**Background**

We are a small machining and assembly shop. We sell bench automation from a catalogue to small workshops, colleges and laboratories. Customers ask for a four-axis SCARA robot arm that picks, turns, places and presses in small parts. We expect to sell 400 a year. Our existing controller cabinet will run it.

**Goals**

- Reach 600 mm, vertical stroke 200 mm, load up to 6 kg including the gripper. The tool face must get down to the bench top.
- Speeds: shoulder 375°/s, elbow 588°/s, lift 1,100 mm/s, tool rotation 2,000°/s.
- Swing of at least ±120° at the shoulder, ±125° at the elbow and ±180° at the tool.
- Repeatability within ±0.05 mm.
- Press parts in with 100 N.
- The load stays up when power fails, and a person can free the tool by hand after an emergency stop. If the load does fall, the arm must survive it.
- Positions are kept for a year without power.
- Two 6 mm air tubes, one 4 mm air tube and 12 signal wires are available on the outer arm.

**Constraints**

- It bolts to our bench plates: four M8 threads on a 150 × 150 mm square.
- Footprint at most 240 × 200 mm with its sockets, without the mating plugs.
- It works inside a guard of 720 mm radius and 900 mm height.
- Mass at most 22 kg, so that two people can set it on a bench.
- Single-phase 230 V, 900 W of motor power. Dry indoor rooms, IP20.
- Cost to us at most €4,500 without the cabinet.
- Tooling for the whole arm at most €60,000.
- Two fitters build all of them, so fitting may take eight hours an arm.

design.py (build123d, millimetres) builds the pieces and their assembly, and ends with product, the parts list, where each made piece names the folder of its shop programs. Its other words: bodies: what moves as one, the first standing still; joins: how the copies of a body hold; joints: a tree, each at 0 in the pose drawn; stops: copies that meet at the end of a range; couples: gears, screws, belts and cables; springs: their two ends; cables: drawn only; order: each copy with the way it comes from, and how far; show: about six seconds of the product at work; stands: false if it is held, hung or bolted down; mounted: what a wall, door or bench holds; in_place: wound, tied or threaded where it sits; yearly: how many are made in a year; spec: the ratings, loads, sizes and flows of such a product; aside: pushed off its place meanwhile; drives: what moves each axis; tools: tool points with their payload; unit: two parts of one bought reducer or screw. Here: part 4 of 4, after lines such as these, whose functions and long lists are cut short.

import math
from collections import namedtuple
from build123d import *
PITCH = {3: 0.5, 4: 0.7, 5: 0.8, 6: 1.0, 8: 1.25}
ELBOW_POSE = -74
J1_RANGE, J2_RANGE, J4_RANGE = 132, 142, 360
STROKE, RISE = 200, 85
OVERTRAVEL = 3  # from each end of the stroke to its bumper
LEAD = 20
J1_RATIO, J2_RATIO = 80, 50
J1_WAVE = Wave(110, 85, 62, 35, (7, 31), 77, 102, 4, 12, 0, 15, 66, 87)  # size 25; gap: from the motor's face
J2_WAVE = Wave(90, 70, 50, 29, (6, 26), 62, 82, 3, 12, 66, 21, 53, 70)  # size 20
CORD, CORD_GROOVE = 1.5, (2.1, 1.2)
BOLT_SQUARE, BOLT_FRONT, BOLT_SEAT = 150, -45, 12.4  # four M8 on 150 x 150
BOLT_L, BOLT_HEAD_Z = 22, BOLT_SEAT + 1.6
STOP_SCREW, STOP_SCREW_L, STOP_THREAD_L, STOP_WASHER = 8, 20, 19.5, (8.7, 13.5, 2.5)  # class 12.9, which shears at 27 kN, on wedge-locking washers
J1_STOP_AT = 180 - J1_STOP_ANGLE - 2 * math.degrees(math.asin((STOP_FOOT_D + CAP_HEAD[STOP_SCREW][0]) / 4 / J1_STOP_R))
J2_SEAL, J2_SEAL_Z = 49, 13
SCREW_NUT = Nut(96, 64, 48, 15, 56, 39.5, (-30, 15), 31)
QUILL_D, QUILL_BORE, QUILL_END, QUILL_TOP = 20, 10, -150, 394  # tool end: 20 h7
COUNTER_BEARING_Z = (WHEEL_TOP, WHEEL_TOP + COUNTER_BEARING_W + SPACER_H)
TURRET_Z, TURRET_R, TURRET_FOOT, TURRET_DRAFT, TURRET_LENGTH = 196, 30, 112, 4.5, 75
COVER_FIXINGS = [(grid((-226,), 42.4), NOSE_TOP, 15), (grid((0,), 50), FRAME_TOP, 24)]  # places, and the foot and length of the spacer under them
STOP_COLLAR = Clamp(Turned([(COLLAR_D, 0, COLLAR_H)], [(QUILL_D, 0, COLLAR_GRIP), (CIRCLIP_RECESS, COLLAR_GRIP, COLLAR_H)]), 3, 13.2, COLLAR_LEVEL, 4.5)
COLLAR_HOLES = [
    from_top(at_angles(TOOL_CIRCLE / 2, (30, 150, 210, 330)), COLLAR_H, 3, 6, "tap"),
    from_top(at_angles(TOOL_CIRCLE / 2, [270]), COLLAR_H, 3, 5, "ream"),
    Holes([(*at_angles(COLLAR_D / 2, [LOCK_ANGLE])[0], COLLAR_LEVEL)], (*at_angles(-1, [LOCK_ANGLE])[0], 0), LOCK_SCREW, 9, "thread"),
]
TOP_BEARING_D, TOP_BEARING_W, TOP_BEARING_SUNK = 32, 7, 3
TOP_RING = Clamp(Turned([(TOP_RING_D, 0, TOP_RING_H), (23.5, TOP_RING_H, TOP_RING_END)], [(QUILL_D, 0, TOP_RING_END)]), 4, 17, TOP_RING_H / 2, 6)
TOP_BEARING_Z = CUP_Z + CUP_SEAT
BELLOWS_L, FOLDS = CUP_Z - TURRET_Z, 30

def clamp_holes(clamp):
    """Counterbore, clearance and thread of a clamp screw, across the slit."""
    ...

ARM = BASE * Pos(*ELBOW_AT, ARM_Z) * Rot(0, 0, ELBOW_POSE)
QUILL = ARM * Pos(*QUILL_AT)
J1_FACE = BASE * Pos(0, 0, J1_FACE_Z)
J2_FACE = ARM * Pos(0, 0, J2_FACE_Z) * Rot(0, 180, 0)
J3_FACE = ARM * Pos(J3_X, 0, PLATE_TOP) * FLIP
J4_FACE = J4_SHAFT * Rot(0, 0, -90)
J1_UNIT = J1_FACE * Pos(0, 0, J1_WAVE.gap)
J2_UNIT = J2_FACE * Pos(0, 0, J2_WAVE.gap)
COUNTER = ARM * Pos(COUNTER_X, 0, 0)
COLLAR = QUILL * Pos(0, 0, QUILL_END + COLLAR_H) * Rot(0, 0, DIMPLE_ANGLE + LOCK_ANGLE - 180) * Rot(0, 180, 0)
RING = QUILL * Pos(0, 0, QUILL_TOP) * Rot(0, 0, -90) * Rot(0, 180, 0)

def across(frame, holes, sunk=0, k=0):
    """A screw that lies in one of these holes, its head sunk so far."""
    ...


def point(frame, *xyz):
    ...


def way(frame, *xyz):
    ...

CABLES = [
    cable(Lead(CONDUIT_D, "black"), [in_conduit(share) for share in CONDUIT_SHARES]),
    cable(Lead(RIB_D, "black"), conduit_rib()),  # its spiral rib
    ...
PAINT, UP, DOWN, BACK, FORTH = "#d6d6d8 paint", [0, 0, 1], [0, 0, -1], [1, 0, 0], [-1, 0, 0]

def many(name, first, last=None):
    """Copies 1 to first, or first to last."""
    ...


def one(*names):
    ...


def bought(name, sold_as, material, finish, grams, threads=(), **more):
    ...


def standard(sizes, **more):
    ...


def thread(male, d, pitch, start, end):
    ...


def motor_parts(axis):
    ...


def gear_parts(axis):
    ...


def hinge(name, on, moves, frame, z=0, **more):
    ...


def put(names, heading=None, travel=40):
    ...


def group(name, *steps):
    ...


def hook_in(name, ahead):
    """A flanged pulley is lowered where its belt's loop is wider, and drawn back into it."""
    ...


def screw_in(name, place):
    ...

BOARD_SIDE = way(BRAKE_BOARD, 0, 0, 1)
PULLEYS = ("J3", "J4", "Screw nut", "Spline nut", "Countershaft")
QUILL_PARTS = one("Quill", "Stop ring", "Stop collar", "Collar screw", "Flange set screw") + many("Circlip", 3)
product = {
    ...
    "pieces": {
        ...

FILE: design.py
        **bought("Backup cell", "primary lithium cell ER14505 3.6 V 2400 mAh with leads", "steel DC01", "#6a3fa0 plastic", 19),
        **bought("Cell clip", "snap clip for 14 mm cells", "PA6", "white plastic", 1.5),
        **{k: v for name, (_, _, length) in zip(("Front spacer", "Rear spacer"), COVER_FIXINGS) for k, v in bought(
            name, f"hexagon spacer M3 x {length}, male and female", "free-cutting steel 11SMnPb30", "zinc steel", length / 7, [thread(True, 3, PITCH[3], 0, -6), thread(False, 3, PITCH[3], length, length - 7)]).items()},
        **standard({
            "Base bolt": f"ISO4762 M8x{BOLT_L}", "Base washer": "ISO7089 M8", "Cap screw": "ISO10642 M3x10",
            "Cover screw": "ISO7380 M3x8", "Ring screw": "ISO4762 M4x20", "Rear screw": "ISO7380 M4x10",
            "Drawer screw": "ISO7380 M3x5", "Socket screw": "ISO7380 M3x8", "Bottom screw": "ISO7380 M3x6", "Board screw": "ISO7380 M3x6", "Clip screw": "ISO7380 M3x6",
        }, finish="stainless steel"),
        **standard({"Stop screw": f"ISO4762 M{STOP_SCREW}x{STOP_SCREW_L}"}, finish="zinc steel"),
        **standard({  # the cap screws are class 12.9; all that turn or hold a drive are set in threadlocker; the earth screws go in dry, on bare seats
            "J1 flange screw": "ISO4762 M3x12", "J1 spline screw": "ISO4762 M4x20", "Shoulder screw": "ISO4762 M4x35", "Elbow screw": "ISO4762 M3x30",
            "J2 spline screw": "ISO4762 M3x16", "J2 flange screw": "ISO4762 M4x16", "Motor screw": "ISO4762 M5x16", "Generator screw": "ISO4762 M5x12",
            "J3 motor screw": "ISO4762 M5x12", "Lift pulley screw": "ISO4762 M5x22", "Roll pulley screw": "ISO4762 M5x16", "Nut bracket screw": "ISO4762 M3x12",
            "Nut screw": "ISO4762 M4x16", "Plate screw": "ISO4762 M4x12", "Roll screw": "ISO4762 M4x10", "Bracket screw": "ISO4762 M4x10",
            "Earth screw": "ISO4762 M4x10", "Retaining screw": "ISO7380 M4x8", "User panel screw": "ISO7380 M4x8",
            "J3 pulley screw": "ISO4762 M5x14", "J4 pulley screw": "ISO4762 M3x8", "Collar screw": "ISO4762 M3x12",
        }, finish="blackened steel"),
        **standard({
            "Generator washer": "ISO7089 M5", "J3 pulley washer": "ISO7089 M5", "Plate washer": "ISO7089 M4", "Countershaft washer": "ISO7089 M8", "Countershaft nut": "ISO7040 M8",
            "Bumper washer": "ISO7089 M20", "Dowel": "ISO2338 3x10", "Standoff": "STANDOFF M3x8", "Clinch nut": "CLINCH M4", "Clip nut": "CLINCH M3", "Earth stud": "STUD M4x10", "Earth nut": "ISO4032 M4",
            "Countershaft inner ring": "BEARING 6900", "Countershaft outer ring": "BEARING 6900", "Bellows inner ring": "BEARING 6804", "Bellows outer ring": "BEARING 6804",
            "J1 spline O-ring": f"ORING {J1_WAVE.spline_seal}x{CORD}", "J1 output O-ring": f"ORING {J1_WAVE.output_seal}x{CORD}",
            "J2 spline O-ring": f"ORING {J2_WAVE.spline_seal}x{CORD}", "J2 output O-ring": f"ORING {J2_WAVE.output_seal}x{CORD}", "J2 flange O-ring": f"ORING {J2_SEAL}x{CORD}",
        }),
    },
    "bodies": {
        "base": one("Base"),
        "link": one("Inner link", "Shoulder cap", "Stop pin", "J1 bearing ring", "J1 flexspline", "J1 output O-ring", "J2 bearing ring", "J2 flexspline", "J2 output O-ring")
        + many("Shoulder screw", J1_WAVE.outputs) + many("Cap screw", 4) + many("Elbow screw", 12) + many("Stop washer", 3, 4) + many("Stop screw", 3, 4),
        "arm": one(
            "Arm frame", "Cover", "J2 circular spline", "J2 spline O-ring", "J2 flange", "J2 flange O-ring", "J2 motor case", "J2 stator", "J2 encoder",
            "Lift plate", "J3 motor case", "J3 stator", "J3 brake", "J3 encoder", "J4 motor case", "J4 stator", "J4 brake", "J4 encoder", "Lift belt", "First roll belt", "Second roll belt",
            "Nut bracket", "Screw nut bearing", "Spline nut bearing", "Countershaft housing", "Outer spacer", "Bellows", "Bellows band",
            "Brake board", "User panel", "Gland nut", "Lamp", "Brake release button", "Button nut")
        + ["Dowel-2", "Shaft seal-2", "Gland-2", "User socket-2", "Small union-2", "Red ring-2", "Earth washer-2", "Earth lug-2", "Earth screw-1", "Gland insert-2"]
        + many("J2 spline screw", 16) + many("J2 flange screw", 4) + many("Motor screw", 5, 8) + many("Motor plug", 2, 4) + many("Encoder plug", 2, 4) + many("J3 motor screw", 4)
        + many("Nut bracket screw", 6) + many("Nut screw", 12) + many("Roll plate", 2) + many("Plate washer", 12) + many("Plate screw", 12) + many("Roll screw", 8)
        + many("Countershaft outer ring", 2) + many("Retaining washer", 2) + many("Retaining screw", 2) + many("Conduit bracket", 2) + many("Bracket screw", 4) + many("Clinch nut", 4)
        + many("Standoff", 5, 8) + many("Board screw", 5, 8) + many("User panel screw", 4) + many("Jack screw", 3, 4) + many("Large union", 3, 4) + many("Blue ring", 3, 4)
        + many("Panel nut", 4, 7) + many("Front spacer", 2) + many("Rear spacer", 2) + many("Cover screw", 4),
        "spline nut": one("Spline nut", "Spline nut pulley", "Spline nut belt guide", "Quill bumper") + many("Roll pulley screw", 6),
        "screw nut": one("Screw nut", "Screw nut pulley", "Screw nut belt guide", "Drop bumper", "Bumper washer") + many("Lift pulley screw", 6),
        "quill": QUILL_PARTS + one("Bellows inner ring", "Top ring", "Ring screw") + ["Circlip-4"],
        "bellows top": one("Bearing cup", "Cup circlip", "Bellows outer ring") + ["Bellows band-2"],
        "J1 shaft": one("J1 rotor", "J1 wave generator", "Motor key", "Generator washer", "Generator screw"),
        "J2 shaft": one("J2 rotor", "J2 wave generator") + ["Motor key-2", "Generator washer-2", "Generator screw-2"],
        "J3 shaft": one("J3 rotor", "J3 pulley", "J3 belt guide", "J3 pulley washer", "J3 pulley screw") + ["Motor key-3"],
        "J4 shaft": one("J4 rotor", "J4 pulley", "J4 belt guide", "J4 key", "J4 pulley screw"),
        "countershaft": one("Countershaft", "Countershaft pinion", "Pinion key", "Pinion washer", "Countershaft key", "Countershaft pulley", "Countershaft belt guide", "Inner spacer", "Countershaft washer")
        + many("Countershaft nut", 2) + many("Countershaft inner ring", 2),
    },
    "joins": [
        ["Dowel-1", "Base-1", "press"], ["Dowel-2", "Arm frame-1", "press"],
        ["Stop pin-1", "Inner link-1", "glue"],  # retaining compound, which lets go when it is warmed
        ["Shaft seal-1", "J1 flange-1", "press"], ["Shaft seal-2", "J2 flange-1", "press"],
        *[[name, "Battery drawer-1", "press"] for name in many("Standoff", 4) + one("Clip nut")], ["Earth stud-1", "Rear panel-1", "press"],
        *[[name, "Conduit bracket-1", "press"] for name in many("Standoff", 5, 8)],
        *[[name, f"Conduit bracket-{2 - k % 2}", "press"] for k, name in enumerate(many("Clinch nut", 4))],
        *[[f"{plug}-{k}", f"J{k} {part}-1", "press"] for plug, part in (("Motor plug", "motor case"), ("Encoder plug", "encoder")) for k in range(1, 5)],  # they latch
        *[[name, "Quill-1", "clamp"] for name in one("Stop collar", "Top ring") + many("Circlip", 4)], ["Cup circlip-1", "Bearing cup-1", "snap"],
        ["Bellows-1", "Cover-1", "press"], ["Bellows band-1", "Bellows-1", "clamp"],  # the upper cuff and its band grip the bearing cup in the same way
        ["Drop bumper-1", "Screw nut-1", "glue"], ["Bumper washer-1", "Drop bumper-1", "glue"], ["Quill bumper-1", "Spline nut-1", "glue"],
        ["Backup cell-1", "Cell clip-1", "snap"],
        *[[f"{name} pulley-1", f"{name} belt guide-1", "stake"] for name in PULLEYS],
    ],
    "joints": [
        hinge("J1", "base", "link", J1_UNIT, 19, range=[-J1_RANGE, J1_RANGE]),
        hinge("J2", "link", "arm", J2_UNIT, 16, range=[-J2_RANGE - ELBOW_POSE, J2_RANGE - ELBOW_POSE]),
        hinge("J4", "arm", "spline nut", QUILL, range=[-J4_RANGE, J4_RANGE]),  # the controller's limit; it has no stop
        {"name": "J3", "type": "slide", "on": "spline nut", "moves": "quill", "at": list(QUILL.position), "axis": UP, "range": [RISE - STROKE, RISE]},
        hinge("screw nut", "arm", "screw nut", QUILL, SCREW_NUT.z),
        hinge("bellows bearing", "quill", "bellows top", QUILL, TOP_BEARING_Z + TOP_BEARING_W / 2),
        hinge("J1 motor", "base", "J1 shaft", J1_FACE),
        hinge("J2 motor", "arm", "J2 shaft", J2_FACE),
        hinge("J3 motor", "arm", "J3 shaft", J3_FACE),
        hinge("J4 motor", "arm", "J4 shaft", J4_FACE),
        hinge("countershaft", "arm", "countershaft", COUNTER, COUNTER_BEARING_Z[0]),
    ],
    "stops": [
        {"joint": "J1", "at": J1_STOP_AT, "between": ["Stop pin-1", "Stop screw-1"]},
        {"joint": "J1", "at": -J1_STOP_AT, "between": ["Stop pin-1", "Stop screw-2"]},
        {"joint": "J3", "at": RISE + OVERTRAVEL, "between": ["Stop collar-1", "Quill bumper-1"]},
        {"joint": "J3", "at": RISE - STROKE - OVERTRAVEL, "between": ["Stop ring-1", "Bumper washer-1"]},
    ],
    "couples": [
        {"follows": "J1 motor", "drive": "J1", "ratio": -J1_RATIO, "between": one("J1 wave generator", "J1 flexspline"), "unit": True},
        {"follows": "J2 motor", "drive": "J2", "ratio": J2_RATIO, "between": one("J2 wave generator", "J2 flexspline"), "unit": True},
        {"follows": "screw nut", "drive": "J3", "ratio": -360 / LEAD, "between": one("Screw nut", "Quill"), "unit": True},
        {"follows": "J3 motor", "drive": "screw nut", "between": one("J3 pulley", "Screw nut pulley"), "belt": "Lift belt-1"},
        {"follows": "countershaft", "drive": "J4", "between": one("Countershaft pinion", "Spline nut pulley"), "belt": "Second roll belt-1"},
        {"follows": "J4 motor", "drive": "countershaft", "between": one("J4 pulley", "Countershaft pulley"), "belt": "First roll belt-1"},
    ],
    "drives": [
        {"joint": "J1", "by": one("J1 stator", "J1 rotor"), "rated": 63, "peak": 137, "speed": 375},
        {"joint": "J2", "by": one("J2 stator", "J2 rotor"), "rated": 25, "peak": 56, "speed": 588},
        {"joint": "J3", "by": one("J3 stator", "J3 rotor"), "rated": 250, "peak": 750, "speed": 1100, "brake": True, "with": "J4"},
        {"joint": "J4", "by": one("J4 stator", "J4 rotor"), "rated": 3.2, "peak": 9.5, "speed": 2000, "brake": True},
    ],
    "tools": [{"on": "Stop collar-1", "at": list(point(QUILL, 0, 0, QUILL_END)), "payload_kg": 6}],
    # The bellows is a dust cover that folds with the stroke, and drives nothing
    "springs": [{"copy": "Bellows-1", "from": ["arm", list(point(QUILL, 0, 0, TURRET_Z))], "to": ["bellows top", list(point(QUILL, 0, 0, TURRET_Z + BELLOWS_L))]}],
    "cables": CABLES,
    "order": [
        put(one("Base")),  # on an assembly stand, which leaves its underside open
        # Each O-ring is first stuck in its groove with grease
        *[group(f"{axis} gear", put(gear_parts(axis)), put(one(f"{axis} spline O-ring"), spline_side), put(one(f"{axis} output O-ring"), output_side)) for axis, spline_side, output_side in (("J1", DOWN, UP), ("J2", UP, DOWN))],
        group(
            "J1 drive", put(one("J1 flange")), put(one("Shaft seal"), DOWN), put(["@J1 gear"], UP),
            put(many("J1 spline screw", 16), DOWN), put(motor_parts("J1"), DOWN), put(many("Motor screw", 4), DOWN, 120),
            {"put": one("Motor key"), "path": [[6, 0, 0], [0, 0, 50]]}, put(one("J1 wave generator"), UP),
            put(one("Generator washer"), UP), put(one("Generator screw"), UP),
        ),
        put(one("Dowel"), UP), put(["@J1 drive"], UP, 140), put(many("J1 flange screw", 12), UP, 60),
        put(many("Stop washer", 2), UP), put(many("Stop screw", 2), UP),
        group("link", put(one("Inner link")), put(one("Stop pin"), DOWN, 50), put(many("Stop washer", 3, 4), UP), put(many("Stop screw", 3, 4), UP)),
        put(["@link"], UP), put(many("Shoulder screw", J1_WAVE.outputs), UP, 50), put(one("Shoulder cap"), UP), put(many("Cap screw", 4), UP),
        group(
            "J2 drive", put(one("J2 flange")), put(["Shaft seal-2"], UP), put(one("J2 flange O-ring"), DOWN), put(motor_parts("J2"), UP), put(many("Motor screw", 5, 8), UP, 100),
            put(["Motor key-2"], way(J2_FACE, 1, 0, 0), 50), put(one("J2 wave generator"), DOWN), put(["Generator washer-2"], DOWN), put(["Generator screw-2"], DOWN),
        ),
        group(
            "countershaft bearings", put(one("Countershaft housing")), put(one("Countershaft inner ring", "Countershaft outer ring"), UP),
            put(one("Outer spacer", "Inner spacer"), UP), put(["Countershaft inner ring-2", "Countershaft outer ring-2"], UP), put(many("Retaining washer", 2), UP),
            put(many("Retaining screw", 2), UP), put(one("Roll plate"), DOWN), put(many("Roll screw", 4), UP),
        ),
        *[group(f"{name} wheel", put(one(f"{name} pulley")), put(one(f"{name} belt guide"), side)) for name, side in zip(PULLEYS, (DOWN, DOWN, UP, DOWN, UP))],
        group(
            "countershaft", put(one("Countershaft")), put(one("Countershaft key", "Pinion key"), way(ARM, 1, 0, 0)), put(["@Countershaft wheel"], UP, 70),
            put(["@countershaft bearings"], UP, 60), put(one("Countershaft washer"), UP), put(one("Countershaft nut"), UP),
            put(one("Countershaft pinion"), DOWN), put(one("Pinion washer"), DOWN), put(["Countershaft nut-2"], DOWN), put(one("First roll belt"), DOWN, 50),
        ),
        group("J3 belt", put(["@J3 wheel"]), put(one("Lift belt"), UP)),
        group(
            "J4 drive", put(["Roll plate-2"]), put(motor_parts("J4"), UP), put(many("Roll screw", 5, 8), UP, 130), put(one("J4 key"), way(ARM, 1, 0, 0)),
            put(["@J4 wheel"], DOWN), put(one("J4 pulley screw"), DOWN),
        ),
        group(
            "J3 drive", put(one("Lift plate")), put(motor_parts("J3"), UP), put(many("J3 motor screw", 4), UP, 130), put(["Motor key-3"], way(ARM, 1, 0, 0)),
            put(["@J3 belt"], DOWN), put(one("J3 pulley washer"), DOWN), put(one("J3 pulley screw"), DOWN),
        ),
        group(  # the spline nut waits in the frame on its transport sleeve, which the quill pushes out
            "quill", put(one("Quill", "Screw nut", "Screw nut bearing")), put(one("Nut bracket"), DOWN, 260), put(many("Nut screw", 7, 12), UP),
            put(["@Screw nut wheel"], DOWN, 230), put(many("Lift pulley screw", 6), DOWN), put(one("Drop bumper"), UP, 300), put(one("Bumper washer"), UP, 300),
            put(["Circlip-2"], UP, 200), put(one("Stop ring"), UP, 200), put(["Circlip-3"], UP, 200),
        ),
        group(
            "brackets", put(one("Conduit bracket")), put(many("Standoff", 5, 8), -BOARD_SIDE), put(["Clinch nut-2", "Clinch nut-4"], DOWN, 10),
            put(one("Brake board"), BOARD_SIDE), put(many("Board screw", 5, 8), BOARD_SIDE),
        ),
        group("far bracket", put(["Conduit bracket-2"]), put(["Clinch nut-1", "Clinch nut-3"], DOWN, 10)),
        group(
            "user panel", put(one("User panel")), put(["Gland-2", "Gland insert-2"], UP), put(["User socket-2", "Lamp-1"], UP), put(["Large union-3", "Blue ring-3"], UP), put(["Large union-4", "Blue ring-4"], UP),
            put(["Small union-2", "Red ring-2"], UP), put(one("Gland nut", "Brake release button") + many("Panel nut", 4, 7), DOWN), put(one("Button nut") + many("Jack screw", 3, 4), UP),
        ),
        group(
            "outer arm", put(one("Arm frame")), put(["@J2 gear"], DOWN), put(many("J2 spline screw", 16), UP, 50),
            put(["@J2 drive"], UP, 70), put(many("J2 flange screw", 4), UP, 100),
            put(one("Spline nut", "Spline nut bearing"), UP, 120), put(many("Nut screw", 6), UP, 80), put(["@Spline nut wheel"], UP, 60), put(many("Roll pulley screw", 6), UP, 60),
            put(one("Second roll belt"), UP), hook_in("@countershaft", 25), hook_in("@J4 drive", 4),
            put(["@J3 drive"], UP), put(["Dowel-2"], UP), put(["@quill"], UP, 230), put(many("Nut bracket screw", 6), UP, 60),
            put(many("Plate washer", 12), UP), put(many("Plate screw", 12), UP),
            put(many("Front spacer", 2) + many("Rear spacer", 2), UP),
        ),
        put(["@outer arm"], UP), put(many("Elbow screw", 12), DOWN, 60),
        put(one("Quill bumper"), DOWN, 120), put(one("Stop collar"), DOWN), put(one("Circlip"), DOWN),
        screw_in("Flange set screw-1", across(COLLAR, COLLAR_HOLES[2])), screw_in("Collar screw-1", across(COLLAR, clamp_holes(STOP_COLLAR)[1])),
        # The harness goes in by the base's rear window, where its two sockets stay hanging out. Its leads are drawn one by one, those with plugs first,
        # through the roof, the lower gland, the conduit, the cover's opening and the upper gland, and the slit inserts are closed round them
        put(one("Gland", "Gland insert"), UP), put(one("Motor plug", "Encoder plug"), DOWN, 80), put(["Earth washer-3"], DOWN), put(["Earth lug-3"], DOWN), put(["Earth screw-2"], DOWN, 60),
        put(many("Motor plug", 2, 4) + many("Encoder plug", 2, 4), UP, 20), put(["Earth washer-2"], UP), put(["Earth lug-2"], UP), put(one("Earth screw"), UP),
        put(["@brackets"], UP, 90), put(["@far bracket"], UP, 90), put(many("Bracket screw", 4), UP), put(["@user panel"], UP), put(many("User panel screw", 4), UP),
        # The cover has hung on the conduit so far. With the quill run right down, it comes over it on 900 of the conduit's 1020 mm.
        {**put(one("Cover"), UP, 245), "aside": {name: [0, 0, RISE - STROKE] for name in QUILL_PARTS}},
        put(many("Cover screw", 4), UP), put(one("Bellows"), UP, 210), put(["Circlip-4"], UP),
        group("bearing cup", put(one("Bearing cup")), put(one("Bellows inner ring", "Bellows outer ring"), UP), put(one("Cup circlip"), UP)),
        put(["@bearing cup"], UP), put(one("Top ring"), UP),
        screw_in("Ring screw-1", across(RING, clamp_holes(TOP_RING)[1])), {"put": many("Bellows band", 2), "in_place": "wound"},
        group(  # held 70 behind the base, on the harness's slack, for the sockets, the tubes, the D-sub's contacts and the lug
            "rear panel", put(one("Rear panel")), put(one("Earth stud"), BACK), put(one("User socket"), BACK), put(many("Jack screw", 2), BACK),
            put(one("Large union", "Blue ring"), BACK), put(["Large union-2", "Blue ring-2"], BACK), put(one("Small union", "Red ring"), BACK),
            put(many("Panel nut", 3), FORTH), put(one("Power socket", "Encoder socket"), FORTH, 30), put(many("Socket screw", 8), BACK),
            put(one("Earth washer"), FORTH), put(one("Earth lug"), FORTH), put(one("Earth nut"), FORTH),
        ),
        put(["@rear panel"], BACK), put(many("Rear screw", 4), BACK),
        group(
            "drawer", put(one("Battery drawer")), put(many("Standoff", 4) + one("Clip nut"), DOWN), put(one("Battery board", "Cell clip"), UP),
            put(many("Board screw", 4) + one("Clip screw"), UP), put(one("Backup cell"), UP),
        ),
        put(["@drawer"], BACK, 90), put(many("Drawer screw", 2), BACK),
        put(one("Bottom plate"), DOWN), put(many("Bottom screw", 4), DOWN), put(many("Base washer", 4), UP), put(many("Base bolt", 4), UP),
    ],
    "show": [
        {"move": {"J3": 80}, "seconds": 0.5},
        {"move": {"J1": -25, "J2": 20}, "seconds": 0.8},
        {"move": {"J3": -60}, "seconds": 0.5},
        {"move": {"J3": 80}, "seconds": 0.5},
        {"move": {"J1": 30, "J2": 145, "J4": 360, "bellows bearing": -360}, "seconds": 1.4},
        {"move": {"J3": -60}, "seconds": 0.5},
        {"move": {"J3": 80}, "seconds": 0.5},
        {"move": {"J1": 0, "J2": 0, "J3": 0, "J4": 0, "bellows bearing": 0}, "seconds": 1.3},
    ],
    "stands": False,
    "mounted": one("Base") + many("Base bolt", 4),
    "spec": {
        "grams": 18000,
        "volts": 230, "watts": 900, "ip": 20,
        "mates": [["Base-1", f"holes {BOLT_SQUARE}"]],
        "loads": [{"on": "Quill-1", "newtons": 100, "way": UP, "at": list(point(QUILL, 0, 0, QUILL_END))}],
    },
}
